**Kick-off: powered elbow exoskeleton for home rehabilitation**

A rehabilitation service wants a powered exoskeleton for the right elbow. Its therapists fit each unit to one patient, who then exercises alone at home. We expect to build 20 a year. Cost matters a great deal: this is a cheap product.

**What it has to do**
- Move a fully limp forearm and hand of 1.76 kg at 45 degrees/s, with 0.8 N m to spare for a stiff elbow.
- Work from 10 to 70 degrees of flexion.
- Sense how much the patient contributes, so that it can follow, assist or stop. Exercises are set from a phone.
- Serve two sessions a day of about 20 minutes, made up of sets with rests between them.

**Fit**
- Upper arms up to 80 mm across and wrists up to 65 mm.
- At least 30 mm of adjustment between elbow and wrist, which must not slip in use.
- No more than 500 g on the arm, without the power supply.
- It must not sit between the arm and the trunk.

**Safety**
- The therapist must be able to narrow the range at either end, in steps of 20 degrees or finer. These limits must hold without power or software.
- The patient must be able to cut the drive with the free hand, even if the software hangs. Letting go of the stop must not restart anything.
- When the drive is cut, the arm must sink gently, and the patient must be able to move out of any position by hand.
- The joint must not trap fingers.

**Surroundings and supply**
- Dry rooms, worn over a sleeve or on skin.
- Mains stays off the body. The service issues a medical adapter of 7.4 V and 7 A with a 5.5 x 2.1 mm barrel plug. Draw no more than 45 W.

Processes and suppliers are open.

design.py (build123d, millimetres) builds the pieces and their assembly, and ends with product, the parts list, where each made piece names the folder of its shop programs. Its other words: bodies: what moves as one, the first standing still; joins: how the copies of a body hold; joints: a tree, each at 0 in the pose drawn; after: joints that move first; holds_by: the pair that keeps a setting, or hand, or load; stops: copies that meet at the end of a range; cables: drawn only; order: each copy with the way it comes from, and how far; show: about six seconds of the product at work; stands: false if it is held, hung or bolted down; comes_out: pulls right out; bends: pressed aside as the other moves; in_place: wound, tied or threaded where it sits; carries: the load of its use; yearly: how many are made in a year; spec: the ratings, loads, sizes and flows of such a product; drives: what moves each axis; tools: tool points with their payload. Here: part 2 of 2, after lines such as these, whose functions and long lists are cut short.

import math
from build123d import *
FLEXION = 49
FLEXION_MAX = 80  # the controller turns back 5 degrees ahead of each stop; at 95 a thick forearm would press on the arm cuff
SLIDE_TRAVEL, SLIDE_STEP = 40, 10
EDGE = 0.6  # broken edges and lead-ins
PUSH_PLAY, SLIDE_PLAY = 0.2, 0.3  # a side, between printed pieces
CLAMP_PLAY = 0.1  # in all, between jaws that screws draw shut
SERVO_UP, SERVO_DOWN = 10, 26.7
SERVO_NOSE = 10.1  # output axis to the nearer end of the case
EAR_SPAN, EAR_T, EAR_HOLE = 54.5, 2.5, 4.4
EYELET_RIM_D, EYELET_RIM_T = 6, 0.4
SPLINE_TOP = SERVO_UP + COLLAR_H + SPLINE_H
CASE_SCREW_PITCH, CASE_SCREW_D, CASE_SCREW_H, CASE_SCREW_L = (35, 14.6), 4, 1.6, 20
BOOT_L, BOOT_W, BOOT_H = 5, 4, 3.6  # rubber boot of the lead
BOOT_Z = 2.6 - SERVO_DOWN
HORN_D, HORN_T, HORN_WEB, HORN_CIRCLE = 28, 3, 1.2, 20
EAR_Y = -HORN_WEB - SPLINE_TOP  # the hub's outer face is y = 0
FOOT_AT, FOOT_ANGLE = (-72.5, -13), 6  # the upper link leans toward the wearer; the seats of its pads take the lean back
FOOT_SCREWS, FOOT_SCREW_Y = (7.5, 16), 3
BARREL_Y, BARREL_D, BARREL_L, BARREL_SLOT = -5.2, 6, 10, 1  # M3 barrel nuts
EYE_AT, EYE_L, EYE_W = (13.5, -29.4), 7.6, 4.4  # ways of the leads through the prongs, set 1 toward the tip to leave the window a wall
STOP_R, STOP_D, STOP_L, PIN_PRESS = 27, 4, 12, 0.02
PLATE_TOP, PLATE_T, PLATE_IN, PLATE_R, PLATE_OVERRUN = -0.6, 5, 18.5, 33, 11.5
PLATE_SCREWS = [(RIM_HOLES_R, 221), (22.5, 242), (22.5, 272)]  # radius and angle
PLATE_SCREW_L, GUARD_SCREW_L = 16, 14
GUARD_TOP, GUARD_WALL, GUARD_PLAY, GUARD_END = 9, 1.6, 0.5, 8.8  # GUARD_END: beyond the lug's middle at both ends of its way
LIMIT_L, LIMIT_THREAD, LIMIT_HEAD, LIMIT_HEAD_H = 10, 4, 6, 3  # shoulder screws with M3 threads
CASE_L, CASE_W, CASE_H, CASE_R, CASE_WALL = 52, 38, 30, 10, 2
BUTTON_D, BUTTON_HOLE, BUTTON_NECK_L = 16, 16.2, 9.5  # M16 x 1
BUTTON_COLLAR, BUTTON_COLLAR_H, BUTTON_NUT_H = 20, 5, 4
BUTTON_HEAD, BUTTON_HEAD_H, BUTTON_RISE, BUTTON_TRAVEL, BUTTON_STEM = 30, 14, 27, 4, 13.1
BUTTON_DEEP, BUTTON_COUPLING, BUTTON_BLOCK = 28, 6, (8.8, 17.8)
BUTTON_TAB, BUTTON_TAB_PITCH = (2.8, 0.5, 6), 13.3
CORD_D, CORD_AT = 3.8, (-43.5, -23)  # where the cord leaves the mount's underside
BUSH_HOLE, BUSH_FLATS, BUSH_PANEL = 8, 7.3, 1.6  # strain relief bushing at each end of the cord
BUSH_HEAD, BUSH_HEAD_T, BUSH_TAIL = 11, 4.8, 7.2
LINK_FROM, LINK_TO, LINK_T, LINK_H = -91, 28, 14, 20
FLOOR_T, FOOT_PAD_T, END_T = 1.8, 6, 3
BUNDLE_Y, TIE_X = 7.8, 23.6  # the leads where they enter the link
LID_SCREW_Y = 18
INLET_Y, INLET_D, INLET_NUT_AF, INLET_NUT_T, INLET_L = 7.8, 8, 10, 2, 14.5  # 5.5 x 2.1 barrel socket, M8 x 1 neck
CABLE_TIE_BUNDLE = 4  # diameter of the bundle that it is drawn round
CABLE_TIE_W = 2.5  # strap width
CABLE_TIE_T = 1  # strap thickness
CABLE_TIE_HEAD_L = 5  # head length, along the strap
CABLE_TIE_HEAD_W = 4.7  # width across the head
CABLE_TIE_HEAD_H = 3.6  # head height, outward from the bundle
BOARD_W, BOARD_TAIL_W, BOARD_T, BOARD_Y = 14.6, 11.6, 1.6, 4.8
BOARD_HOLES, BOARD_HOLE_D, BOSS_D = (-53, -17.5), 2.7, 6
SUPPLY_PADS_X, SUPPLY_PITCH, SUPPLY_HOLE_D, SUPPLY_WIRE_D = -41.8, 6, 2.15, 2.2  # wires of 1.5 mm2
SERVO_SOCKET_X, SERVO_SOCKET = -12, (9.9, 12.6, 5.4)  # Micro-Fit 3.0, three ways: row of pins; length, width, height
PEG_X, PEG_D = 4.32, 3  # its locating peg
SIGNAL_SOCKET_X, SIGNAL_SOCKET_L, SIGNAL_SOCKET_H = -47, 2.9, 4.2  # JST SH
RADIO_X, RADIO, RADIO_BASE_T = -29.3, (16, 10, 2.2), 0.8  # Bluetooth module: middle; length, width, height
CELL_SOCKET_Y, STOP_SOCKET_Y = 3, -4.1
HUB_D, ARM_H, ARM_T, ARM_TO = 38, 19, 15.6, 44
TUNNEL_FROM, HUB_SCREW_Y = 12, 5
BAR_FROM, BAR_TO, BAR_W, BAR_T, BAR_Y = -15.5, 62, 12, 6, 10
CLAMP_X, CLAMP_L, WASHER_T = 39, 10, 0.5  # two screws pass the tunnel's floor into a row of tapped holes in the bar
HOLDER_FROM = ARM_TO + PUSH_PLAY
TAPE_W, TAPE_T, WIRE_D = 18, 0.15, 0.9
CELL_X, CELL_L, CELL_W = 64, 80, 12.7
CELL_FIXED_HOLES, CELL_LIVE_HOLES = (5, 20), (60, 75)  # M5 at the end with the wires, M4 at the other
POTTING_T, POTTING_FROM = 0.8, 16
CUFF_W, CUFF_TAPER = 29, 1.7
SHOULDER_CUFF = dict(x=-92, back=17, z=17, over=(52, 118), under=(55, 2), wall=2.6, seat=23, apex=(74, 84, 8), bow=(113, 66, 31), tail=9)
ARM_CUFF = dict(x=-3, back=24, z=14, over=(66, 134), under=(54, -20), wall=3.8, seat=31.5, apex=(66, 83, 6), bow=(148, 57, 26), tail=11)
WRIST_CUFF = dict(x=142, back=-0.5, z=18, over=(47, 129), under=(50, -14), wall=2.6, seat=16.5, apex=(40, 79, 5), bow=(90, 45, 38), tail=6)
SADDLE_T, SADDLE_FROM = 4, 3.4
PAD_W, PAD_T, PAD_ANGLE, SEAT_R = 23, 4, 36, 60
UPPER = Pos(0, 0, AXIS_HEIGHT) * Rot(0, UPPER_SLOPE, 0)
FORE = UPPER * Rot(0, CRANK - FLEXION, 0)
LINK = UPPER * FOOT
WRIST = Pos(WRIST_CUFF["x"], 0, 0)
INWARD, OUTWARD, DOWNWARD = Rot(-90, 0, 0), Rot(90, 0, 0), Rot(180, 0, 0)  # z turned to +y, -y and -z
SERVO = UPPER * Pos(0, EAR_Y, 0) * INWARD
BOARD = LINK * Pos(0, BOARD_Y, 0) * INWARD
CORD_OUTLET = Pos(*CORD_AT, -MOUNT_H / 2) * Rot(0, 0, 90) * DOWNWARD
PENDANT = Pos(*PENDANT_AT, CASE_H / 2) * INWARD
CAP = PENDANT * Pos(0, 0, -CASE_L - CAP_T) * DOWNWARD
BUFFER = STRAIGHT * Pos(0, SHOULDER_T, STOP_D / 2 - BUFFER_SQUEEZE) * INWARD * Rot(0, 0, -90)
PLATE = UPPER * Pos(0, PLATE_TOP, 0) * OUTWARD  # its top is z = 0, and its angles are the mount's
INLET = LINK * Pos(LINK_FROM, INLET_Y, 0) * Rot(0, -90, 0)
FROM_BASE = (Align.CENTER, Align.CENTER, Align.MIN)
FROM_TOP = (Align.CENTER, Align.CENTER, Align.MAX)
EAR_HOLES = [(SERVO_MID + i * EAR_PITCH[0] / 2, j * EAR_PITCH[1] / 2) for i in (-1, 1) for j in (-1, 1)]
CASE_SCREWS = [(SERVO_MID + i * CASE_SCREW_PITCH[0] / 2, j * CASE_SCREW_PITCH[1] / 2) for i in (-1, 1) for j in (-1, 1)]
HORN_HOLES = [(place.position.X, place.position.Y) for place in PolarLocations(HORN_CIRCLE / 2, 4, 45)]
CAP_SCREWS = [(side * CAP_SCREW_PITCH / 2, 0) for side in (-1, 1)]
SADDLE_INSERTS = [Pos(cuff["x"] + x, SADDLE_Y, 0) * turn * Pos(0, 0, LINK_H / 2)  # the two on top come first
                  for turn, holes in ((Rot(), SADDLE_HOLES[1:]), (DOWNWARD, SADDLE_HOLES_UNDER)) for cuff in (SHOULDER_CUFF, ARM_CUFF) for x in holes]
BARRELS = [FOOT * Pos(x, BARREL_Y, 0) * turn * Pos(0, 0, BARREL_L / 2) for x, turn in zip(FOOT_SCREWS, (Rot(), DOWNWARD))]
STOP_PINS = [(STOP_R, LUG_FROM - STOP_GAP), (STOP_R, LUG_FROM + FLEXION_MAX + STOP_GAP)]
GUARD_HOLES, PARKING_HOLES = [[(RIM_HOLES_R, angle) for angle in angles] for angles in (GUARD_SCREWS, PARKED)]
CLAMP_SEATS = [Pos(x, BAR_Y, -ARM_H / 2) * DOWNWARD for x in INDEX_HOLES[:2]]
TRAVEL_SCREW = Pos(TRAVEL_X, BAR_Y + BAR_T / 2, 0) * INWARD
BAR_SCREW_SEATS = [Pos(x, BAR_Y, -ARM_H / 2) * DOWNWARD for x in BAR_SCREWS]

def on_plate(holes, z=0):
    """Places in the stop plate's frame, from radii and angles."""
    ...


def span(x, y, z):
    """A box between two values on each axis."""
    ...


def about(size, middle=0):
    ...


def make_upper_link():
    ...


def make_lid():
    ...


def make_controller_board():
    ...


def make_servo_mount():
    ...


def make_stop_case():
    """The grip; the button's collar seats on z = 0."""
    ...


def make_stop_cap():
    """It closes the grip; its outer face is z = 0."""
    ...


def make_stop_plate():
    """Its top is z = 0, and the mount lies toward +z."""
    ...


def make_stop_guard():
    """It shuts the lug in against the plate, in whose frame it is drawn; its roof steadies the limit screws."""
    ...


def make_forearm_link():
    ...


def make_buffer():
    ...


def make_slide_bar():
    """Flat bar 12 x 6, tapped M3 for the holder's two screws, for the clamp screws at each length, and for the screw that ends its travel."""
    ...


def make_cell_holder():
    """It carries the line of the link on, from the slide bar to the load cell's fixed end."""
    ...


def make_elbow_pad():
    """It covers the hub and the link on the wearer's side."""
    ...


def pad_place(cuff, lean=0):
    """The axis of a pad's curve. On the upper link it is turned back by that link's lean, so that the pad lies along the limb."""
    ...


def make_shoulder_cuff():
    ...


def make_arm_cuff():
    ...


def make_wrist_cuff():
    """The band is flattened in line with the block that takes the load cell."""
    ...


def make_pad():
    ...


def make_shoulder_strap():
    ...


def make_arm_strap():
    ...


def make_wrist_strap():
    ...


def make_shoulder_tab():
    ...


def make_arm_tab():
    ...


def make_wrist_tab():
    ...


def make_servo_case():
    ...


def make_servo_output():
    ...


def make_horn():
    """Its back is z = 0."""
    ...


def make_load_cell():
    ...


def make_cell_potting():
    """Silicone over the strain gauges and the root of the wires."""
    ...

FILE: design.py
def make_wire_tape():
    """Stuck over the wires and to three sides of the cell's holder; it keeps a pull off their root."""
    with BuildPart() as tape:
        with BuildSketch(Plane.YZ):
            half = [(-WIRE_D, 2), (0, 5), (0, ARM_H / 2 - EDGE), (EDGE, ARM_H / 2), (ARM_T, ARM_H / 2)]
            inside = Polygon(*[(y, -z) for y, z in half], *half[::-1], align=None)
            offset(amount=TAPE_T, kind=Kind.INTERSECTION)
            add(inside, mode=Mode.SUBTRACT)
            with Locations((ARM_T - EDGE, 0)):
                Rectangle(ARM_T, 2 * ARM_H, align=(Align.MIN, Align.CENTER), mode=Mode.SUBTRACT)
        extrude(amount=-TAPE_W)
    return tape.part


def make_cable_tie():
    r = CABLE_TIE_BUNDLE / 2
    with BuildPart() as tie:
        with Locations((-r - CABLE_TIE_T / 2, 0, -r - CABLE_TIE_HEAD_H / 2)):
            Box(CABLE_TIE_HEAD_L, CABLE_TIE_HEAD_W, CABLE_TIE_HEAD_H)
            fillet(tie.edges().filter_by(Axis.Z), CABLE_TIE_HEAD_L / 5)
            fillet(tie.faces().sort_by(Axis.Z)[0].edges(), CABLE_TIE_T / 3)
            Box(CABLE_TIE_T * 2, CABLE_TIE_W + 0.6, CABLE_TIE_HEAD_H, mode=Mode.SUBTRACT)  # the slot for the tail
            Box(CABLE_TIE_T, CABLE_TIE_W, CABLE_TIE_HEAD_H)  # the tail, cut flush
        with BuildSketch(Plane.XZ):  # the strap leaves the head sideways and comes back down into it
            Circle(r + CABLE_TIE_T)
            with Locations((-(r + CABLE_TIE_T) / 2, -(r + CABLE_TIE_T) / 2)):
                Rectangle(r + CABLE_TIE_T, r + CABLE_TIE_T)
            Circle(r, mode=Mode.SUBTRACT)
            with Locations((-r / 2, -r / 2)):
                Rectangle(r, r, mode=Mode.SUBTRACT)
        extrude(amount=CABLE_TIE_W / 2, both=True)
    return tie.part


def make_ear_eyelet():
    """Centres the screw in a servo ear's wide hole, and gives its head a seat."""
    with BuildPart() as eyelet:
        Cylinder(EYELET_RIM_D / 2, EYELET_RIM_T, align=FROM_BASE)
        Cylinder(EAR_HOLE / 2 - 0.05, EAR_T - 0.2, align=FROM_TOP)
        Hole(1.5)
    return eyelet.part


def make_button_body():
    with BuildPart() as body:
        Cylinder(BUTTON_COLLAR / 2, BUTTON_COLLAR_H, align=FROM_BASE)
        fillet(body.edges().group_by(Axis.Z)[-1], 1.2)
        Cylinder(BUTTON_D / 2, BUTTON_NECK_L, align=FROM_TOP)
        Cylinder(BUTTON_STEM / 2 + 0.15, BUTTON_COLLAR_H, align=FROM_BASE, mode=Mode.SUBTRACT)  # the head's stem slides here
    return body.part


def make_button_head():
    with BuildPart() as head:
        with Locations((0, 0, BUTTON_RISE)):
            Cylinder(BUTTON_HEAD / 2, BUTTON_HEAD_H, align=FROM_TOP)
            fillet(head.edges().group_by(Axis.Z)[-1], BUTTON_HEAD_H / 2)
            fillet(head.edges().group_by(Axis.Z)[0], 1.5)
            Cylinder(BUTTON_STEM / 2, BUTTON_RISE - BUTTON_TRAVEL, align=FROM_TOP)
    return head.part


def make_button_nut():
    with BuildPart() as nut:
        with BuildSketch(Plane.XY.offset(-CASE_WALL)):
            Circle(BUTTON_COLLAR / 2)
            with PolarLocations(BUTTON_COLLAR / 2, 12):
                Circle(1, mode=Mode.SUBTRACT)
            Circle(BUTTON_D / 2, mode=Mode.SUBTRACT)
        extrude(amount=-BUTTON_NUT_H)
    return nut.part


def make_button_contacts():
    pitch, length = BUTTON_BLOCK
    with BuildPart() as contacts:
        with BuildSketch(Plane.XY.offset(-BUTTON_NECK_L)):  # coupling on the body's end
            RectangleRounded(BUTTON_COLLAR, BUTTON_COLLAR, 2)
        extrude(amount=-BUTTON_COUPLING)
        with Locations((0, 0, -BUTTON_DEEP)):
            with GridLocations(pitch, 0, 2, 1):
                Box(pitch - 0.3, length, BUTTON_DEEP - BUTTON_NECK_L - BUTTON_COUPLING, align=FROM_BASE)
            with Locations(*[(pitch / 2, y) for y in about(BUTTON_TAB_PITCH)]):
                Box(*BUTTON_TAB, align=FROM_TOP)
    return contacts.part


def make_cord_bush():
    """Two hinged halves that grip the cord; the head seats on z = 0."""
    neck = BUSH_PANEL + 0.1
    with BuildPart() as bush:
        Cylinder(BUSH_HOLE / 2 - 0.1, neck, align=FROM_TOP)
        with Locations((0, 0, -neck)):
            Cone(BUSH_HOLE / 2 - 0.9, BUSH_HOLE / 2 + 0.5, BUSH_TAIL - neck, align=FROM_TOP)  # snaps behind the panel
        Box(2 * BUSH_HOLE, BUSH_FLATS - 0.2, 2 * BUSH_TAIL, mode=Mode.INTERSECT)
        with BuildSketch():
            Circle(BUSH_HEAD / 2)
            Rectangle(BUSH_HEAD, BUSH_FLATS + 2.4, mode=Mode.INTERSECT)
        extrude(amount=BUSH_HEAD_T)
        fillet(bush.faces().sort_by(Axis.Z)[-1].edges(), 0.8)
        Hole(CORD_D / 2)
        Box(2 * BUSH_HOLE, 0.3, BUSH_TAIL, align=FROM_TOP, mode=Mode.SUBTRACT)  # split between the halves
    return bush.part


def make_inlet():
    with BuildPart() as socket:
        Cylinder(5, 1.5, align=FROM_BASE)
        Box(9, 10, 1.5, align=FROM_BASE, mode=Mode.INTERSECT)  # flats for the spanner
        Cylinder(INLET_D / 2, 8, align=FROM_TOP)
        Cylinder(3.6, INLET_L - 3.5, align=FROM_TOP)
        with Locations((0, 0, 1.5)):
            Hole(2.9, 10)
        with Locations((0, 0, -8.5)):
            Cylinder(1, 8.5, align=FROM_BASE)
        with Locations(*[(x, 0, -INLET_L) for x in about(SUPPLY_PITCH)]):
            Box(0.4, 2.2, 3.5, align=FROM_BASE)
    return socket.part


def make_inlet_nut():
    with BuildPart() as nut:
        with BuildSketch():
            RegularPolygon(INLET_NUT_AF / 2, 6, major_radius=False, rotation=30)
            Circle(INLET_D / 2, mode=Mode.SUBTRACT)
        extrude(amount=-INLET_NUT_T)
    return nut.part


def make_servo_socket():
    length, width, height = SERVO_SOCKET
    with BuildPart() as socket:
        add(span((-1, length - 1), about(width), (0, height)))
        add(span((2, length - 1), about(9.2), (0.8, height - 0.8)), mode=Mode.SUBTRACT)
        add(span((5, 7), about(1.4), (height, height + 1.2)))  # catch
        with Locations((PEG_X, 0, 0)):
            Cylinder(PEG_D / 2 - 0.1, BOARD_T + 1, align=FROM_TOP)
    return socket.part


def make_servo_plug():
    length, _, height = SERVO_SOCKET
    with BuildPart() as plug:
        add(span((2, length - 1), about(9.1), (0.85, height - 0.85)))
        add(span((length - 1, length + 6), about(9.8), (0.2, height)))
        add(span((length, length + 2), about(3), (height, height + 2)))  # latch
        add(span((3.9, length + 4), about(3), (height + 1.25, height + 2)))
        add(span((3.9, 4.95), about(3), (height + 0.7, height + 2)))
    return plug.part


def make_radio_module():
    length, width, height = RADIO
    with BuildPart() as module:
        Box(length, width, RADIO_BASE_T, align=FROM_BASE)
        add(span((4.5 - length / 2, length / 2 - 0.3), about(width - 0.6), (RADIO_BASE_T, height)))  # shield; the antenna's end stays free
    return module.part


def signal_socket(ways):
    with BuildPart() as socket:
        Box(SIGNAL_SOCKET_L, ways + 2, SIGNAL_SOCKET_H, align=FROM_BASE)
        add(span(about(1.9), about(ways + 1), (1.2, SIGNAL_SOCKET_H)), mode=Mode.SUBTRACT)
    return socket.part


def signal_plug(ways):
    with BuildPart() as plug:
        add(span(about(1.94), about(ways + 1), (1.2, SIGNAL_SOCKET_H)))  # held by friction
        add(span(about(SIGNAL_SOCKET_L), about(ways + 2), (SIGNAL_SOCKET_H, SIGNAL_SOCKET_H + 2)))
    return plug.part


# Standard screws, nuts, pins and inserts


def pan_screw(d, length, head_d, head_h):
    with BuildPart() as screw:
        Cylinder(head_d / 2, head_h, align=FROM_BASE)
        fillet(screw.edges().group_by(Axis.Z)[-1], head_h / 2)
        Cylinder(d / 2, length, align=FROM_TOP)
        with BuildSketch(Plane.XY.offset(head_h)):
            Rectangle(d, d / 5)
            Rectangle(d / 5, d)
        extrude(amount=-head_h / 2, mode=Mode.SUBTRACT)
    return screw.part


def socket_screw(d, length, head, key):
    """head: the outline (radius, z) from the shank to the top face."""
    top = head[-1][1]
    with BuildPart() as screw:
        with BuildSketch(Plane.XZ):
            Polygon((0, top), (0, -length), (d / 2, -length), *head, align=None)
        revolve(axis=Axis.Z)
        with BuildSketch(Plane.XY.offset(top)):
            RegularPolygon(key / 2, 6, major_radius=False)
        extrude(amount=-d * 0.4, mode=Mode.SUBTRACT)
    return screw.part


def button_screw(d, length, key):
    """ISO 7380."""
    return socket_screw(d, length, [(d / 2, 0), (0.95 * d, 0), (0.95 * d, 0.1 * d), (0.75 * d, 0.35 * d), (0.4 * d, 0.55 * d)], key)


def barrel_nut():
    with BuildPart() as barrel:
        Cylinder(BARREL_D / 2, BARREL_L, align=FROM_TOP)
        chamfer(barrel.edges().filter_by(GeomType.CIRCLE), 0.4)
        with Locations(Pos(0, 0, -BARREL_L / 2) * INWARD):
            Cylinder(1.5, BARREL_D, mode=Mode.SUBTRACT)  # M3
        Box(BARREL_SLOT, BARREL_D, BARREL_SLOT, align=FROM_TOP, mode=Mode.SUBTRACT)  # shows which way the thread runs
    return barrel.part


def dowel_pin(d, length):
    with BuildPart() as pin:
        Cylinder(d / 2, length, align=FROM_BASE)
        chamfer(pin.edges().filter_by(GeomType.CIRCLE), d / 10)
    return pin.part


def washer(bore_d, outside):
    with BuildPart() as part:
        Cylinder(outside / 2, WASHER_T, align=FROM_BASE)
        Hole(bore_d / 2)
    return part.part


def insert(d, length):
    with BuildPart() as part:
        Cylinder(d / 2 + 0.5, length, align=FROM_TOP)
        Hole(d / 2)
    return part.part


if __name__ == "__main__":
    short_insert, board_insert = insert(4, 4), insert(2.5, 3)
    cuff_screw, saddle_screw, tapping_screw = pan_screw(4, 8, 8, 3.1), button_screw(4, 8, 2.5), pan_screw(2.9, 9.5, 5.5, 2.4)
    lid_screw = socket_screw(2.5, 16, [(1.25, -1.55), (2.8, 0)], 1.5)
    bar_screw = Pos(0, 0, -0.09) * socket_screw(3, 8, [(1.5, -1.86), (3.36, 0)], 2)  # seated in its countersink
    foot_screw, hub_screw = socket_screw(3, 10, [(1.5, 0), (2.75, 0), (2.75, 3)], 2.5), button_screw(3, 8, 2)
    eyelet, foot_nut, bush, stop_pin = make_ear_eyelet(), barrel_nut(), make_cord_bush(), dowel_pin(STOP_D, STOP_L)
    plate_screw = Pos(0, 0, -0.09) * socket_screw(3, PLATE_SCREW_L, [(1.5, -1.86), (3.36, 0)], 2)
    guard_screw, clamp_screw, clamp_washer = button_screw(3, GUARD_SCREW_L, 2), button_screw(3, CLAMP_L, 2), washer(3.2, 7)
    limit_screw = socket_screw(3, LIMIT_THREAD, [(1.5, 0), (STOP_D / 2, 0), (STOP_D / 2, LIMIT_L), (LIMIT_HEAD / 2, LIMIT_L), (LIMIT_HEAD / 2, LIMIT_L + LIMIT_HEAD_H)], 2)
    case_screw, pad = pan_screw(2, CASE_SCREW_L, CASE_SCREW_D, CASE_SCREW_H), make_pad()
    shoulder, arm, wrist = LINK * Pos(SHOULDER_CUFF["x"], 0, 0), LINK * Pos(ARM_CUFF["x"], 0, 0), FORE * WRIST
    pads = (shoulder * pad_place(SHOULDER_CUFF, FOOT_ANGLE), arm * pad_place(ARM_CUFF, FOOT_ANGLE), wrist * pad_place(WRIST_CUFF) * Rot(PAD_ANGLE / 2, 0, 0))
    cell = FORE * Pos(CELL_X, 0, 0)
    servo_socket = BOARD * Pos(SERVO_SOCKET_X, 0, BOARD_T)
    cell_socket_at, stop_socket_at = [BOARD * Pos(SIGNAL_SOCKET_X, y, BOARD_T) for y in (CELL_SOCKET_Y, STOP_SOCKET_Y)]
    assembly = Compound(children=[
        LINK * make_upper_link(),  # Upper link-1
        LINK * make_lid(),  # Lid-1
        UPPER * make_servo_mount(),  # Servo mount-1
        shoulder * make_shoulder_cuff(),  # Shoulder cuff-1
        arm * make_arm_cuff(),  # Arm cuff-1
        FORE * make_forearm_link(),  # Forearm link-1
        FORE * make_slide_bar(),  # Slide bar-1
        FORE * make_cell_holder(),  # Cell holder-1
        wrist * make_wrist_cuff(),  # Wrist cuff-1
        shoulder * Pos(CUFF_W / 2, 0, 0) * make_shoulder_strap(),  # Shoulder strap-1
        arm * Pos(CUFF_W / 2, 0, 0) * make_arm_strap(),  # Arm strap-1
        wrist * Pos(CUFF_W / 2, 0, 0) * make_wrist_strap(),  # Wrist strap-1
        shoulder * Pos(CUFF_W / 2, 0, 0) * make_shoulder_tab(),  # Shoulder tab-1
        arm * Pos(CUFF_W / 2, 0, 0) * make_arm_tab(),  # Arm tab-1
        wrist * Pos(CUFF_W / 2, 0, 0) * make_wrist_tab(),  # Wrist tab-1
        FORE * Pos(0, ARM_T, 0) * INWARD * make_elbow_pad(),  # Elbow pad-1
        *[place * pad for place in pads],  # Pad
        SERVO * make_servo_case(),  # Servo case-1
        *[SERVO * Pos(x, y, CASE_SCREW_H - SERVO_DOWN) * DOWNWARD * case_screw for x, y in CASE_SCREWS],  # Case screw
        FORE * Pos(0, EAR_Y, 0) * INWARD * make_servo_output(),  # Servo output-1
        FORE * INWARD * make_horn(),  # Horn-1
        FORE * INWARD * pan_screw(3, 6, 5.6, 2.4),  # Horn screw-1
        *[SERVO * Pos(x, y, EAR_T) * eyelet for x, y in EAR_HOLES],  # Ear eyelet
        *[SERVO * Pos(x, y, EAR_T + EYELET_RIM_T) * tapping_screw for x, y in EAR_HOLES],  # Ear screw
        *[FORE * INWARD * Pos(x, y, HUB_SCREW_Y) * hub_screw for x, y in HORN_HOLES],  # Hub screw
        PLATE * make_stop_plate(),  # Stop plate-1
        PLATE * make_stop_guard(),  # Stop guard-1
        *[PLATE * place * stop_pin for place in on_plate(STOP_PINS, PLATE_T - STOP_L)],  # Stop pin
        *[PLATE * place * plate_screw for place in on_plate(PLATE_SCREWS, PLATE_SCREW_L + PUSH_PLAY)],  # Plate screw
        *[PLATE * place * DOWNWARD * guard_screw for place in on_plate(GUARD_HOLES, PLATE_TOP - GUARD_TOP)],  # Guard screw
        *[PLATE * place * DOWNWARD * limit_screw for place in on_plate(PARKING_HOLES)],  # Limit screw
        FORE * BUFFER * make_buffer(),  # Buffer-1
        cell * make_load_cell(),  # Load cell-1
        cell * make_cell_potting(),  # Load cell potting-1
        cell * Pos(CELL_FIXED_HOLES[1], CELL_W / 2, ARM_H / 2) * pan_screw(5, 12, 9.5, 3.7),  # Holder screw-1
        cell * Pos(CELL_FIXED_HOLES[0], CELL_W / 2, -ARM_H / 2) * DOWNWARD * button_screw(5, 12, 3),  # Holder under screw-1
        cell * Pos(CELL_LIVE_HOLES[1], CELL_W / 2, ARM_H / 2) * pan_screw(4, 12, 8, 3.1),  # Wrist screw-1
        cell * Pos(CELL_LIVE_HOLES[0], CELL_W / 2, -ARM_H / 2) * DOWNWARD * button_screw(4, 12, 2.5),  # Wrist under screw-1
        *[FORE * place * bar_screw for place in BAR_SCREW_SEATS],  # Bar screw
        FORE * TRAVEL_SCREW * bar_screw,  # Travel screw-1
        *[FORE * place * clamp_washer for place in CLAMP_SEATS],  # Clamp washer
        *[FORE * place * Pos(0, 0, WASHER_T) * clamp_screw for place in CLAMP_SEATS],  # Clamp screw
        FORE * Pos(HOLDER_FROM + TAPE_W, 0, 0) * make_wire_tape(),  # Wire tape-1
        LINK * Pos(TIE_X, BUNDLE_Y, 0) * Rot(0, 0, -90) * make_cable_tie(),  # Cable tie-1
        *[UPPER * place * foot_nut for place in BARRELS],  # Foot nut
        *[LINK * Pos(x, FOOT_SCREW_Y, 0) * INWARD * foot_screw for x in FOOT_SCREWS],  # Foot screw
        *[LINK * place * short_insert for place in SADDLE_INSERTS],  # Saddle insert
        *[LINK * place * Pos(0, 0, SADDLE_T) * cuff_screw for place in SADDLE_INSERTS[:2]],  # Cuff screw
        *[LINK * place * Pos(0, 0, SADDLE_T + CLAMP_PLAY) * saddle_screw for place in SADDLE_INSERTS[2:]],  # Cuff under screw
        BOARD * make_controller_board(),  # Controller board-1
        *[BOARD * Pos(x, 0, 0) * board_insert for x in BOARD_HOLES],  # Board insert
        *[LINK * Pos(x, LID_SCREW_Y - 0.05, 0) * INWARD * lid_screw for x in BOARD_HOLES],  # Lid screw
        BOARD * Pos(RADIO_X, 0, BOARD_T) * make_radio_module(),  # Radio module-1
        servo_socket * make_servo_socket(),  # Servo socket-1
        servo_socket * make_servo_plug(),  # Servo plug-1
        cell_socket_at * signal_socket(4),  # Cell socket-1
        cell_socket_at * signal_plug(4),  # Cell plug-1
        stop_socket_at * signal_socket(2),  # Stop socket-1
        stop_socket_at * signal_plug(2),  # Stop plug-1
        INLET * make_inlet(),  # Inlet-1
        INLET * Pos(0, 0, -END_T) * make_inlet_nut(),  # Inlet nut-1
        PENDANT * make_stop_case(),  # Stop case-1
        CAP * make_stop_cap(),  # Stop cap-1
        *[CAP * Pos(x, y, 0) * tapping_screw for x, y in CAP_SCREWS],  # Cap screw
        PENDANT * make_button_body(),  # Stop switch-1
        PENDANT * make_button_head(),  # Stop button-1
        PENDANT * make_button_nut(),  # Stop switch nut-1
        PENDANT * make_button_contacts(),  # Stop contacts-1
        *[place * bush for place in (UPPER * CORD_OUTLET, CAP)],  # Cord bush
    ])


def at(frame, x, y, z):
    return [round(v, 3) for v in (frame * Pos(x, y, z)).position]


def way(frame, x, y, z):
    return [round(v, 5) for v in ((frame * Pos(x, y, z)).position - frame.position).normalized()]


def copies(name, count):
    return [f"{name}-{k + 1}" for k in range(count)]


def printed(folder, colour="white"):
    return {"folder": folder, "material": "PETG", "finish": f"{colour} plastic"}


def sewn(folder):
    return {"folder": folder, "material": "fabric", "finish": "black fabric"}  # nylon loop tape for the straps, hook tape for their tabs


def thread(male, d, pitch, start, end):
    return {"male": male, "d": d, "pitch": pitch, "from": list(start), "to": list(end)}


def put(names, frame, x, y, z, travel):
    return {"put": names, "from": way(frame, x, y, z), "travel": travel}


SERVO_NAME = ("serial bus servo, standard size, three wires, brushless, steel gears, two ball bearings, 7.4 V, 5.9 N m and 6 A stalled, "
              "reports angle, current and temperature, with speed and torque limits and overheat cut-out")
CELL_NAME = "load cell, straight bar 80 x 12.7 x 12.7, 10 kg, 2 x M5 and 2 x M4, four-wire bridge"
SWITCH_NAME = "emergency stop button 16 mm, 30 mm head, twist release, 1 NC"
INLET_NAME = "DC barrel socket, panel 5.5 x 2.1, M8, 24 V 7.5 A"
CONTINUOUS_TORQUE, STALL_TORQUE = 1.8, 5.9
CLAMPS, CLAMP_OPEN = ("front clamp", "rear clamp"), 21 * 360  # the turns that draw a clamp screw right out
PAYLOAD_KG = 1.76  # the wearer's forearm and hand
WRIST_SEAT = at(FORE * WRIST, CUFF_W / 2, WRIST_CUFF["back"] + WRIST_CUFF["under"][0], WRIST_CUFF["z"] - WRIST_CUFF["under"][0] + WRIST_CUFF["wall"] + CUFF_TAPER)

# The leads' common way, from the eye in the lower prong, under the stop plate, to the tie inside the upper link
# Each row: frame, point, direction, and the side toward which the servo's three wires spread
TRUNK = [(UPPER, (*EYE_AT, -15.5), (0, 0, -1), (1, 0, 0)), (UPPER, (14.4, -24, -21.4), (0.1, 1, -0.1), (1, 0, 0)),
         (UPPER, (15, -14.6, -21), (0.1, 1, 0.2), (1, 0, 0)), (UPPER, (14.8, -8.8, -16), (-0.5, 0.2, 1), (1, -1, 0.5)),
         (UPPER, (8, -8.5, -12.9), (-1, 0, 0), (0, -1, 0.6)), (UPPER, (-14, -8.5, -12.9), (-1, 0, 0), (0, 0, 1)),
         (UPPER, (-30, -8.2, -11.8), (-1, 0, 0.4), (0.4, 0, 1)), (UPPER, (-37.6, -8, -3), (-0.5, 0, 1), (1, 0, 0.5)),
         (LINK, (LINK_TO - 1.5, BUNDLE_Y - 0.2, 0), (-1, 0.15, 0), (0, 0, 1)), (LINK, (TIE_X - 2.5, BUNDLE_Y + 0.4, 0), (-1, 0.15, 0), (0, 0, 1))]
# Coils: frame, radius, pitch and turns. The cell's wires are heat-set in theirs, which pays out for both axes and draws the slack in again
WIRE_COIL = (UPPER * Pos(17.5, -4.6, -2) * OUTWARD, 4.2, 2, 2.5)
CORD_COIL = (Pos(-45, 52, 114) * Rot(-123, -8, 0), 13, 5, 12.5)
PLUG_TOP = BOARD_Y + BOARD_T + SIGNAL_SOCKET_H + 2


def lead(d, finish, rows):
    """rows: body, frame, point, direction."""
    return {"d": d, "finish": finish, "through": [[body, at(frame, *point), way(frame, *heading)] for body, frame, point, heading in rows]}


def in_trunk(aside, above):
    """The rows of the wire that has this place in the bundle."""
    planes = [(frame, Plane(point, Vector(heading).cross(Vector(side)), heading), heading) for frame, point, heading, side in TRUNK]
    return [("upper arm", frame, tuple(plane.from_local_coords((above, -aside))), heading) for frame, plane, heading in planes]


def in_coil(frame, radius, pitch, turns, out=0, along=0):
    """The rows of a left-handed coil round the frame's z axis, a quarter turn apart."""
    r = radius + out
    return [("upper arm", frame * Rot(0, 0, -90 * k), (r, 0, along + pitch * k / 4), (0, -1, pitch / (2 * math.pi * r))) for k in range(round(4 * turns) + 1)]


def servo_wire(k, finish):
    plug_back, plug_y = SERVO_SOCKET_X + SERVO_SOCKET[0] + 6, BOARD_Y + BOARD_T + SERVO_SOCKET[2] / 2
    return lead(1.3, finish, [
        ("upper arm", UPPER, (SERVO_NOSE + BOOT_L, EAR_Y + BOOT_Z, -1.3 * k), (1, 0, 0)),
        ("upper arm", UPPER, (19.6, -35.8, -1.3 * k), (0, 1, 0)),
        ("upper arm", UPPER, (16.2 + 0.2 * k, -30.8, 0.3 - 1.2 * k), (-1, 0.5, -0.5)),
        ("upper arm", UPPER, (EYE_AT[0] + 1.3 * k, EYE_AT[1], -5), (0, 0, -1)),
        *in_trunk(1.3 * k, 0),
        ("upper arm", LINK, (plug_back, plug_y, 3 * k), (-1, 0, 0))])

def cell_wire(k, finish):
    z = (1.5 - k) * WIRE_D
    dx, dy = (k % 2 - 0.5) * WIRE_D, (k // 2 - 0.5) * WIRE_D
    aside, above = [(-WIRE_D, 1.1), (0, 1.1), (-WIRE_D, -1.1), (0, -1.1)][k]
    return lead(WIRE_D, finish, [
        ("extension", FORE, (CELL_X + POTTING_FROM, -WIRE_D / 2, z), (-1, 0, 0)),
        ("extension", FORE, (HOLDER_FROM + TAPE_W, -WIRE_D / 2, z), (-1, 0, 0)),
        ("extension", FORE, (HOLDER_FROM, -WIRE_D / 2, z), (-1, 0, 0)),
        ("extension", FORE, (31, -3, 0.5 - 1.6 * k), (-1, -0.2, -0.4)),
        *in_coil(*WIRE_COIL, dx, -dy),
        ("upper arm", UPPER, (14.5 - dx, -9.5 + dy, 9.5), (0.1, 0, 1)),
        ("upper arm", UPPER, (15 - z, -15, 13.8), (-0.1, -1, 0)),
        ("upper arm", UPPER, (EYE_AT[0] - z, -25.5, 15), (-0.1, -1, 0)),
        ("upper arm", UPPER, (EYE_AT[0] + dx, EYE_AT[1] - dy, 12), (0, 0, -1)),
        *in_trunk(aside, above),
        ("upper arm", LINK, (6, 12.8 - dy, -4 + dx), (-1, 0.1, 0)),
        ("upper arm", LINK, (-11, 12.9 - dy, -4.7 + dx), (-1, 0, 0)),
        ("upper arm", LINK, (-24, 14.2 - dy, -5.1 + dx), (-1, 0.1, 0)),
        ("upper arm", LINK, (-40, 15.6 - dy, -4.8 + dx), (-1, 0, 0)),
        ("upper arm", LINK, (SIGNAL_SOCKET_X, PLUG_TOP, k - 1.5 - CELL_SOCKET_Y), (0, -1, 0))])


CORD_END = -BUSH_TAIL - 1  # where the cord's sheath ends, behind each bushing


def stop_cord():
    return lead(CORD_D, "black rubber", [
        *[("upper arm", UPPER * CORD_OUTLET, (0, 0, z), (0, 0, 1)) for z in (CORD_END, BUSH_HEAD_T)],
        ("upper arm", UPPER, (-41.5, -11, -29.6), (0.3, 1, -0.15)),
        *in_coil(*CORD_COIL),
        *[("upper arm", CAP, (0, 0, z), (0, 0, -1)) for z in (BUSH_HEAD_T, CORD_END)]])


def button_wire(side):
    return lead(WIRE_D, "yellow plastic", [
        ("upper arm", CAP, (0, -side * WIRE_D / 2, CORD_END), (0, 0, -1)),
        ("upper arm", PENDANT, (BUTTON_BLOCK[0] / 2, side * BUTTON_TAB_PITCH / 2, -BUTTON_DEEP - BUTTON_TAB[2]), (0, 0, 1))])


def stop_wire(k):
    return lead(WIRE_D, "yellow plastic", [
        ("upper arm", UPPER * CORD_OUTLET, ((0.5 - k) * WIRE_D, 0, CORD_END), (0, 0, -1)),
        ("upper arm", UPPER, (-41.4 + k, -19, 1.6), (0.25, 1, 0.1)),
        ("upper arm", UPPER, (-40.8 + 1.2 * k, -13.5, 2.8 + 0.2 * k), (0, 1, 0.3)),
        *in_trunk(WIRE_D, 1.1 - 2.2 * k)[-2:],
        ("upper arm", LINK, (6, 12.8, 3.6 + k), (-1, 0.1, 0)),
        ("upper arm", LINK, (-11, 12.9, 4.2 + k), (-1, 0, 0)),
        ("upper arm", LINK, (-24, 13.6 + k, 5.2), (-1, 0.1, 0)),
        ("upper arm", LINK, (-40, 15.2 + k, 5), (-1, 0, 0)),
        ("upper arm", LINK, (SIGNAL_SOCKET_X, PLUG_TOP, k - 0.5 - STOP_SOCKET_Y), (0, -1, 0))])


def supply_wire(side, finish):
    z = side * SUPPLY_PITCH / 2
    return lead(SUPPLY_WIRE_D, finish, [
        ("upper arm", LINK, (LINK_FROM + INLET_L, INLET_Y, z), (1, 0, 0)),
        ("upper arm", LINK, (-60, 12, side * 4.2), (1, 0.15, 0)),
        ("upper arm", LINK, (BOARD_HOLES[0], 13.2, side * 4.7), (1, 0.25, 0)),
        ("upper arm", LINK, (SUPPLY_PADS_X - 3.5, 14.8, side * 3), (1, -0.3, 0)),
        ("upper arm", LINK, (SUPPLY_PADS_X, BOARD_Y + BOARD_T, z), (0, -1, 0))])


product = {
    "name": "Powered elbow exoskeleton",
    "yearly": 20,
    "pieces": {
        "Upper link": printed("upper_link"),
        "Lid": printed("lid"),
        "Servo mount": printed("servo_mount"),
        "Shoulder cuff": printed("shoulder_cuff"),
        "Arm cuff": printed("arm_cuff"),
        "Forearm link": printed("forearm_link"),
        "Cell holder": printed("cell_holder"),
        "Wrist cuff": printed("wrist_cuff"),
        "Stop case": printed("stop_case", "yellow"),
        "Stop cap": printed("stop_cap", "yellow"),
        "Stop guard": printed("stop_guard", "black"),
        "Stop plate": {"folder": "stop_plate", "material": "aluminium 6061-T6", "finish": "black anodised aluminium"},
        "Slide bar": {"folder": "slide_bar", "material": "aluminium 6061-T6", "finish": "aluminium"},
        "Shoulder strap": sewn("shoulder_strap"),
        "Arm strap": sewn("arm_strap"),
        "Wrist strap": sewn("wrist_strap"),
        "Shoulder tab": sewn("shoulder_tab"),
        "Arm tab": sewn("arm_tab"),
        "Wrist tab": sewn("wrist_tab"),
        "Buffer": {"folder": "buffer", "material": "rubber NBR", "finish": "black rubber"},  # 90 Shore A
        "Elbow pad": {"folder": "elbow_pad", "material": "foam", "finish": "white foam"},
        "Pad": {"folder": "pad", "material": "foam", "finish": "white foam"},
        "Controller board": {"folder": "controller_board", "material": "FR4", "finish": "green plastic"},  # solder mask
        # The servo's case is an aluminium shell between plastic ends, and the horn is anodised
        "Servo case": {"bought": SERVO_NAME, "material": "aluminium", "finish": "black plastic", "grams": 74,
                       "threads": [thread(False, 2, 0.4, (x, y, CASE_SCREW_H - SERVO_DOWN), (x, y, CASE_SCREW_H - SERVO_DOWN + CASE_SCREW_L + 1.5)) for x, y in CASE_SCREWS]},
        "Servo output": {"bought": SERVO_NAME, "material": "steel", "finish": "steel", "grams": 1.2,
                         "threads": [thread(False, 3, 0.5, (0, 0, SPLINE_TOP), (0, 0, SPLINE_TOP - 6))]},
        "Horn": {"bought": "round horn 28 mm, 25-tooth spline, 4 x M3", "material": "aluminium", "finish": "black paint", "grams": 5,
                 "threads": [thread(False, 3, 0.5, (x, y, 0), (x, y, -HORN_T)) for x, y in HORN_HOLES]},
        "Load cell": {"bought": CELL_NAME, "material": "aluminium", "finish": "aluminium", "grams": 28,
                      "threads": [thread(False, d, pitch, (x, CELL_W / 2, CELL_W / 2), (x, CELL_W / 2, -CELL_W / 2))
                                  for d, pitch, holes in ((5, 0.8, CELL_FIXED_HOLES), (4, 0.7, CELL_LIVE_HOLES)) for x in holes]},
        "Load cell potting": {"bought": CELL_NAME, "material": "silicone", "finish": "#f1e8cf plastic", "grams": 0.7},
        "Wire tape": {"bought": "masking tape 18 mm", "material": "card", "finish": "#e3dcc6 paint", "grams": 0.2},  # crepe paper
        "Stop switch": {"bought": SWITCH_NAME, "material": "pa6", "finish": "black plastic", "grams": 5, "threads": [thread(True, BUTTON_D, 1, (0, 0, -BUTTON_NECK_L), (0, 0, -0.5))]},
        "Stop button": {"bought": SWITCH_NAME, "material": "pa6", "finish": "red plastic", "grams": 6},
        "Stop switch nut": {"bought": SWITCH_NAME, "material": "pa6", "finish": "grey plastic", "grams": 1.5,
                            "threads": [thread(False, BUTTON_D, 1, (0, 0, -CASE_WALL - BUTTON_NUT_H), (0, 0, -CASE_WALL))]},
        "Stop contacts": {"bought": SWITCH_NAME, "material": "pa6", "finish": "grey plastic", "grams": 5},
        "Cord bush": {"bought": "strain relief bushing, hole 8 x 7.3, round cord 3.8", "material": "pa6", "finish": "black plastic", "grams": 0.54},
        "Foot nut": {"bought": "cross dowel barrel nut M3, 6 x 10, slotted, steel", "material": "mild steel S235", "finish": "zinc steel", "grams": 1.8,
                     "threads": [thread(False, 3, 0.5, (0, -BARREL_D / 2, -BARREL_L / 2), (0, BARREL_D / 2, -BARREL_L / 2))]},
        "Inlet": {"bought": INLET_NAME, "material": "brass", "finish": "nickel", "grams": 3, "threads": [thread(True, 8, 1, (0, 0, 0), (0, 0, -8))]},
        "Inlet nut": {"bought": "panel nut M8 x 1, 10 across flats", "material": "brass", "finish": "nickel", "grams": 0.6,
                      "threads": [thread(False, 8, 1, (0, 0, 0), (0, 0, -INLET_NUT_T))]},
        "Radio module": {"bought": "Bluetooth Low Energy module, nRF52832, built-in antenna, 16 x 10 x 2.2, 3.3 V", "material": "FR4", "finish": "nickel", "grams": 0.6},
        "Servo socket": {"bought": "Micro-Fit 3.0 board socket, 3 ways, right angle, 8.5 A", "material": "pa66", "finish": "black plastic", "grams": 1},
        "Servo plug": {"bought": "Micro-Fit 3.0 cable plug, 3 ways, 8.5 A", "material": "pa66", "finish": "black plastic", "grams": 0.8},  # crimped on in place of the servo's own
        "Cell socket": {"bought": "JST SH board socket, 4 ways", "material": "pa66", "finish": "#e8e0c8 plastic", "grams": 0.1},
        "Cell plug": {"bought": "JST SH cable plug, 4 ways", "material": "pa66", "finish": "white plastic", "grams": 0.1},
        "Stop socket": {"bought": "JST SH board socket, 2 ways", "material": "pa66", "finish": "#e8e0c8 plastic", "grams": 0.1},
        "Stop plug": {"bought": "JST SH cable plug, 2 ways", "material": "pa66", "finish": "white plastic", "grams": 0.1},
        "Cable tie": {"bought": "nylon cable tie, 2.5 wide, drawn to a 4 mm bundle and cut off", "material": "pa66", "finish": "white plastic", "grams": 0.1},
        "Ear eyelet": {"bought": "servo mounting eyelet, bore 3, shank 4.3 x 2.3, rim 6", "material": "brass", "finish": "brass", "grams": 0.2},
        "Case screw": {"bought": "ISO7045 M2x20", "finish": "zinc steel"},  # they come fitted in the servo
        # Screws that go into metal are bought with a nylon locking patch, since liquid threadlocker crazes PETG; the names can't say so
        "Horn screw": {"bought": "ISO7045 M3x6"},
        "Ear screw": {"bought": "TAPPING 2.9x9.5"},
        "Cap screw": {"bought": "TAPPING 2.9x9.5"},
        "Hub screw": {"bought": "ISO7380 M3x8"},
        "Foot screw": {"bought": "ISO4762 M3x10"},
        "Limit screw": {"bought": "socket shoulder screw, shoulder 4 x 10, thread M3 x 4, head 6 x 3", "material": "stainless steel 304", "finish": "steel", "grams": 1.8,
                        "threads": [thread(True, 3, 0.5, (0, 0, 0), (0, 0, -LIMIT_THREAD))]},
        "Plate screw": {"bought": "ISO10642 M3x16"},
        "Guard screw": {"bought": "ISO7380 M3x14"},
        "Clamp screw": {"bought": "ISO7380 M3x10"},
        "Clamp washer": {"bought": "ISO7089 M3"},  # captive on its screw
        "Travel screw": {"bought": "ISO10642 M3x8"},
        "Bar screw": {"bought": "ISO10642 M3x8"},
        "Holder screw": {"bought": "ISO7045 M5x12", "finish": "brass"},
        "Holder under screw": {"bought": "ISO7380 M5x12"},
        "Wrist screw": {"bought": "ISO7045 M4x12", "finish": "brass"},
        "Wrist under screw": {"bought": "ISO7380 M4x12"},
        "Cuff screw": {"bought": "ISO7045 M4x8", "finish": "zinc steel"},
        "Cuff under screw": {"bought": "ISO7380 M4x8"},
        "Lid screw": {"bought": "ISO10642 M2.5x16"},
        "Stop pin": {"bought": "ISO2338 4x12"},
        "Saddle insert": {"bought": "INSERT M4x4"},
        "Board insert": {"bought": "INSERT M2.5x3"},
    },
    "bodies": {
        "upper arm": ["Upper link-1"],
        "forearm": ["Forearm link-1", "Servo output-1", "Horn-1", "Horn screw-1", *copies("Hub screw", 4), "Buffer-1", "Elbow pad-1"],
        **{name: [f"Clamp screw-{k + 1}", f"Clamp washer-{k + 1}"] for k, name in enumerate(CLAMPS)},
        "extension": ["Slide bar-1", "Cell holder-1", "Load cell-1", "Load cell potting-1", "Wire tape-1", "Wrist cuff-1", "Wrist strap-1", "Wrist tab-1", "Pad-3",
                      *copies("Bar screw", 2), "Travel screw-1", "Holder screw-1", "Holder under screw-1", "Wrist screw-1", "Wrist under screw-1"],
        "button": ["Stop button-1"],
    },
    "joins": [
        # The inserts are melted in with a hot tip, flush with the face; they are drawn at the size of their holes, without the knurl
        *[[name, "Upper link-1", "press"] for name in copies("Saddle insert", 6) + copies("Board insert", 2)],
        *[[name, "Stop plate-1", "press"] for name in copies("Stop pin", 2)],
        ["Buffer-1", "Forearm link-1", "glue"],
        ["Cord bush-1", "Servo mount-1", "snap"],
        ["Cord bush-2", "Stop cap-1", "snap"],
        *[[f"{name} socket-1", "Controller board-1", "solder"] for name in ("Servo", "Cell", "Stop")],
        ["Radio module-1", "Controller board-1", "solder"],
        ["Servo plug-1", "Servo socket-1", "snap"],
        *[[f"{name} plug-1", f"{name} socket-1", "press"] for name in ("Cell", "Stop")],  # held by friction ribs, and pulled out by hand
        # Each strap is sewn to itself round the short arm's bar
        *[[f"{name} strap-1", f"{name} cuff-1", "sew"] for name in ("Shoulder", "Arm", "Wrist")],
        *[[f"{name} tab-1", f"{name} strap-1", "sew"] for name in ("Shoulder", "Arm", "Wrist")],
        *[[pad, f"{name} cuff-1", "glue"] for pad, name in zip(copies("Pad", 3), ("Shoulder", "Arm", "Wrist"))],  # self-adhesive
        ["Elbow pad-1", "Forearm link-1", "glue"],  # self-adhesive
        ["Wire tape-1", "Cell holder-1", "glue"],
        ["Load cell potting-1", "Load cell-1", "glue"],  # cast on by the cell's maker
    ],
    "joints": [
        {"name": "elbow", "type": "hinge", "on": "upper arm", "moves": "forearm", "at": at(UPPER, 0, 0, 0), "axis": [0, -1, 0],
         "range": [-FLEXION, FLEXION_MAX - FLEXION]},  # between the pins; the limit screws narrow it from either end
        *[{"name": name, "type": "screw", "on": "extension", "moves": name, "at": at(FORE * seat, 0, 0, 0), "axis": way(FORE * seat, 0, 0, 1),
           "pitch": 0.5, "range": [0, CLAMP_OPEN], "comes_out": True} for name, seat in zip(CLAMPS, CLAMP_SEATS)],
        {"name": "length", "type": "slide", "on": "forearm", "moves": "extension", "at": at(FORE, CLAMP_X, BAR_Y, 0), "axis": way(FORE, 1, 0, 0),
         "range": [0, SLIDE_TRAVEL], "after": dict.fromkeys(CLAMPS, CLAMP_OPEN), "holds_by": ["Slide bar-1", "Forearm link-1"]},  # screwed together at each step
        {"name": "stop switch", "type": "slide", "on": "upper arm", "moves": "button", "at": at(PENDANT, 0, 0, BUTTON_RISE), "axis": way(PENDANT, 0, 0, -1),
         "range": [0, BUTTON_TRAVEL], "holds_by": ["Stop button-1", "Stop switch-1"]},  # by the spring and latch inside the switch
    ],
    "stops": [
        {"joint": "elbow", "at": -FLEXION, "between": ["Forearm link-1", "Stop pin-1"]},
        {"joint": "elbow", "at": FLEXION_MAX - FLEXION, "between": ["Forearm link-1", "Stop pin-2"]},
        *[{"joint": "length", "at": end, "between": ["Travel screw-1", "Forearm link-1"]} for end in (0, SLIDE_TRAVEL)],
    ],
    "bends": [["Buffer-1", "Stop pin-1"]],
    # The torque limit is set to the patient: the arm's weight and 1 N m more, 4.5 N m at most, which the servo bears for a stroke; adapter and fuse carry its stall.
    # When it reports 55 C, the controller lowers the arm and rests it, before the cut-out acts.
    "drives": [{"joint": "elbow", "by": ["Servo case-1", "Servo output-1"], "rated": CONTINUOUS_TORQUE, "peak": STALL_TORQUE, "speed": 45, "brake": False}],
    "tools": [{"on": "Wrist cuff-1", "at": WRIST_SEAT, "payload_kg": PAYLOAD_KG}],
    # Rails: 7.4 V 7 A from an outside medical adapter, by the inlet, the red and black pair, the slow 6.3 A fuse F1 and MOSFET Q2, which blocks a reversed adapter;
    #   servo rail, 7.4 V 6 A, through MOSFET Q1, with 1000 uF; logic rail, 3.3 V 30 mA, from the 45 V regulator U3.
    #   The servo rail is off until controller U1, the Bluetooth module, switches it on by Q3, and D2 and Q4 keep it off on an adapter of 9 to 24 V.
    # Servo, with its own driver and angle sensor: brown, red and orange lead to J2. The orange wire is a two-way serial line:
    #   U1 reads the angle before it gives torque, and ramps from there; it cuts the rail on an overload or when its watchdog resets it.
    # Fall brake: while the servo rail is off, also with the adapter pulled, Q5 shorts it, so that the arm sinks against the servo's motor; it holds nothing at rest.
    # Load cell: black, red, white and green wires to J3; read by bridge amplifier U2.
    # Stop button: coiled cord and its yellow pair to J4, 5 mA. It lies in series with Q3 at Q1's gate, so the button or a broken wire cuts the servo rail
    #   without software. U1 sees the rail fall and drops Q3, which also sets the fall brake, so that releasing the button starts nothing.
    "cables": [
        *[servo_wire(k - 1, colour) for k, colour in enumerate(("#5a3420 plastic", "red plastic", "orange plastic"))],
        *[cell_wire(k, colour) for k, colour in enumerate(("black plastic", "white plastic", "red plastic", "green plastic"))],
        stop_wire(0), stop_wire(1), stop_cord(), button_wire(1), button_wire(-1),
        supply_wire(1, "red plastic"), supply_wire(-1, "black plastic"),
    ],
    "order": [
        {"put": ["Upper link-1"]},
        put(copies("Saddle insert", 6)[:2], LINK, 0, 0, 1, 10),
        put(copies("Saddle insert", 6)[2:], LINK, 0, 0, -1, 10),
        put(copies("Board insert", 2), LINK, 0, 1, 0, 20),
        {"group": "mount", "steps": [
            {"put": ["Servo mount-1"]},
            put(["Foot nut-1"], LINK, 0, 0, 1, 20),
            put(["Foot nut-2"], LINK, 0, 0, -1, 20),
            put(["Cord bush-1"], UPPER, 0, 0, -1, 25)]},  # closed round the cord, whose plug goes in first
        put(["@mount"], LINK, 0, -1, 0, 20),
        put(copies("Foot screw", 2), LINK, 0, 1, 0, 25),
        {"group": "servo", "steps": [{"put": ["Servo case-1", "Servo output-1"]}, put(copies("Case screw", 4), UPPER, 0, -1, 0, 30),
                                     put(copies("Ear eyelet", 4), UPPER, 0, 1, 0, 15)]},
        put(["@servo"], UPPER, 0, 1, 0, 55),
        put(copies("Ear screw", 4), UPPER, 0, 1, 0, 30),
        {"group": "stops", "steps": [{"put": ["Stop plate-1"]}, put(copies("Stop pin", 2), UPPER, 0, 1, 0, 15)]},
        put(["@stops"], UPPER, 0, 1, 0, 20),  # over the leads in their channel
        put(copies("Plate screw", 3), UPPER, 0, -1, 0, 35),
        put(["Horn-1"], UPPER, 0, 1, 0, 20),
        put(["Horn screw-1"], UPPER, 0, 1, 0, 15),
        {"group": "forearm", "steps": [{"put": ["Forearm link-1"]}, put(["Buffer-1"], FORE, 0, 1, 0, 15)]},
        put(["@forearm"], FORE, 0, 1, 0, 20),
        put(copies("Hub screw", 4), FORE, 0, 1, 0, 25),
        put(["Stop guard-1"], UPPER, 0, 1, 0, 25),
        put(copies("Guard screw", 2) + copies("Limit screw", 2), UPPER, 0, 1, 0, 20),
        {"group": "extension", "steps": [
            {"put": ["Cell holder-1"]},
            put(["Slide bar-1"], FORE, -1, 0, 0, 25),
            put(copies("Bar screw", 2), FORE, 0, 0, -1, 15),
            put(["Load cell-1", "Load cell potting-1"], FORE, 0, -1, 0, 20),
            put(["Wrist cuff-1"], FORE, 1, 0, 0, 35),
            put(["Holder screw-1", "Wrist screw-1"], FORE, 0, 0, 1, 60),
            put(["Holder under screw-1", "Wrist under screw-1"], FORE, 0, 0, -1, 20)]},
        put(["@extension"], FORE, 1, 0, 0, 70),
        put(["Travel screw-1"], FORE, 0, 1, 0, 15),
        put(copies("Clamp washer", 2), FORE, 0, 0, -1, 15),
        put(copies("Clamp screw", 2), FORE, 0, 0, -1, 15),
        {"group": "board", "steps": [{"put": ["Controller board-1"]}, put(["Radio module-1", "Servo socket-1", "Cell socket-1", "Stop socket-1"], LINK, 0, 1, 0, 10),
                                     put(["Servo plug-1"], LINK, 1, 0, 0, 12), put(["Cell plug-1", "Stop plug-1"], LINK, 0, 1, 0, 10)]},
        {"group": "inlet", "steps": [{"put": ["Inlet-1"]}, put(["Inlet nut-1"], LINK, 1, 0, 0, 15)]},
        put(["@board"], LINK, 0, 1, 0, 20),  # the inlet is soldered to it on the bench, and both go in together
        put(["@inlet"], LINK, 0, 1, 0, 20),
        put(["Cable tie-1"], LINK, 0, 1, 0, 15),  # drawn round the leads before they are laid in; the load cell's plug is first passed through the mount's upper eye
        put(["Shoulder cuff-1", "Arm cuff-1"], LINK, 0, 1, 0, 25),
        put(copies("Cuff screw", 2), LINK, 0, 0, 1, 15),
        put(copies("Cuff under screw", 4), LINK, 0, 0, -1, 15),
        put(["Lid-1"], LINK, 0, 1, 0, 20),
        put(copies("Lid screw", 2), LINK, 0, 1, 0, 22),
        put(["Pad-1", "Pad-2"], LINK, 0, 1, 0, 15),
        put(["Pad-3"], FORE * WRIST, 0, 1, 0, 15),
        put(["Elbow pad-1"], FORE, 0, 1, 0, 15),
        {"put": ["Shoulder strap-1", "Arm strap-1", "Wrist strap-1"], "in_place": "threaded"},
        {"put": ["Shoulder tab-1", "Arm tab-1", "Wrist tab-1"], "in_place": "threaded"},  # sewn to the straps beforehand, and threaded with them
        put(["Wire tape-1"], FORE, 0, -1, 0, 20),
        {"group": "stop button", "steps": [
            {"put": ["Stop case-1"]},
            put(["Stop switch-1", "Stop button-1"], PENDANT, 0, 0, 1, 20),
            put(["Stop switch nut-1"], PENDANT, 0, 0, -1, CASE_L),
            put(["Stop contacts-1"], PENDANT, 0, 0, -1, CASE_L),
            put(["Stop cap-1"], CAP, 0, 0, 1, 10),
            put(["Cord bush-2", *copies("Cap screw", 2)], CAP, 0, 0, 1, 15)]},
        {"put": ["@stop button"], "from": [0, 0, 1], "travel": 30},
    ],
    "show": [
        {"move": dict.fromkeys(CLAMPS, CLAMP_OPEN), "seconds": 0.4},
        {"move": {"length": 3 * SLIDE_STEP}, "seconds": 0.5},
        {"move": {"length": 0}, "seconds": 0.5},
        {"move": dict.fromkeys(CLAMPS, 0), "seconds": 0.4},
        {"move": {"elbow": 5 - FLEXION}, "seconds": 1.1},
        {"move": {"elbow": FLEXION_MAX - FLEXION - 5}, "seconds": 2},
        {"move": {"elbow": 0}, "seconds": 0.8},
        {"move": {"stop switch": BUTTON_TRAVEL}, "seconds": 0.3},
        {"move": {"stop switch": 0}, "seconds": 0.5},
    ],
    "stands": False,  # it is worn
    "carries": [{"on": ["Wrist cuff-1"], "newtons": round(PAYLOAD_KG * 9.81, 1)}],
    "spec": {"grams": 360,
             "volts": 7.4, "watts": 45, "loads": [{"joint": "elbow", "newton_metres": STALL_TORQUE}]},
}
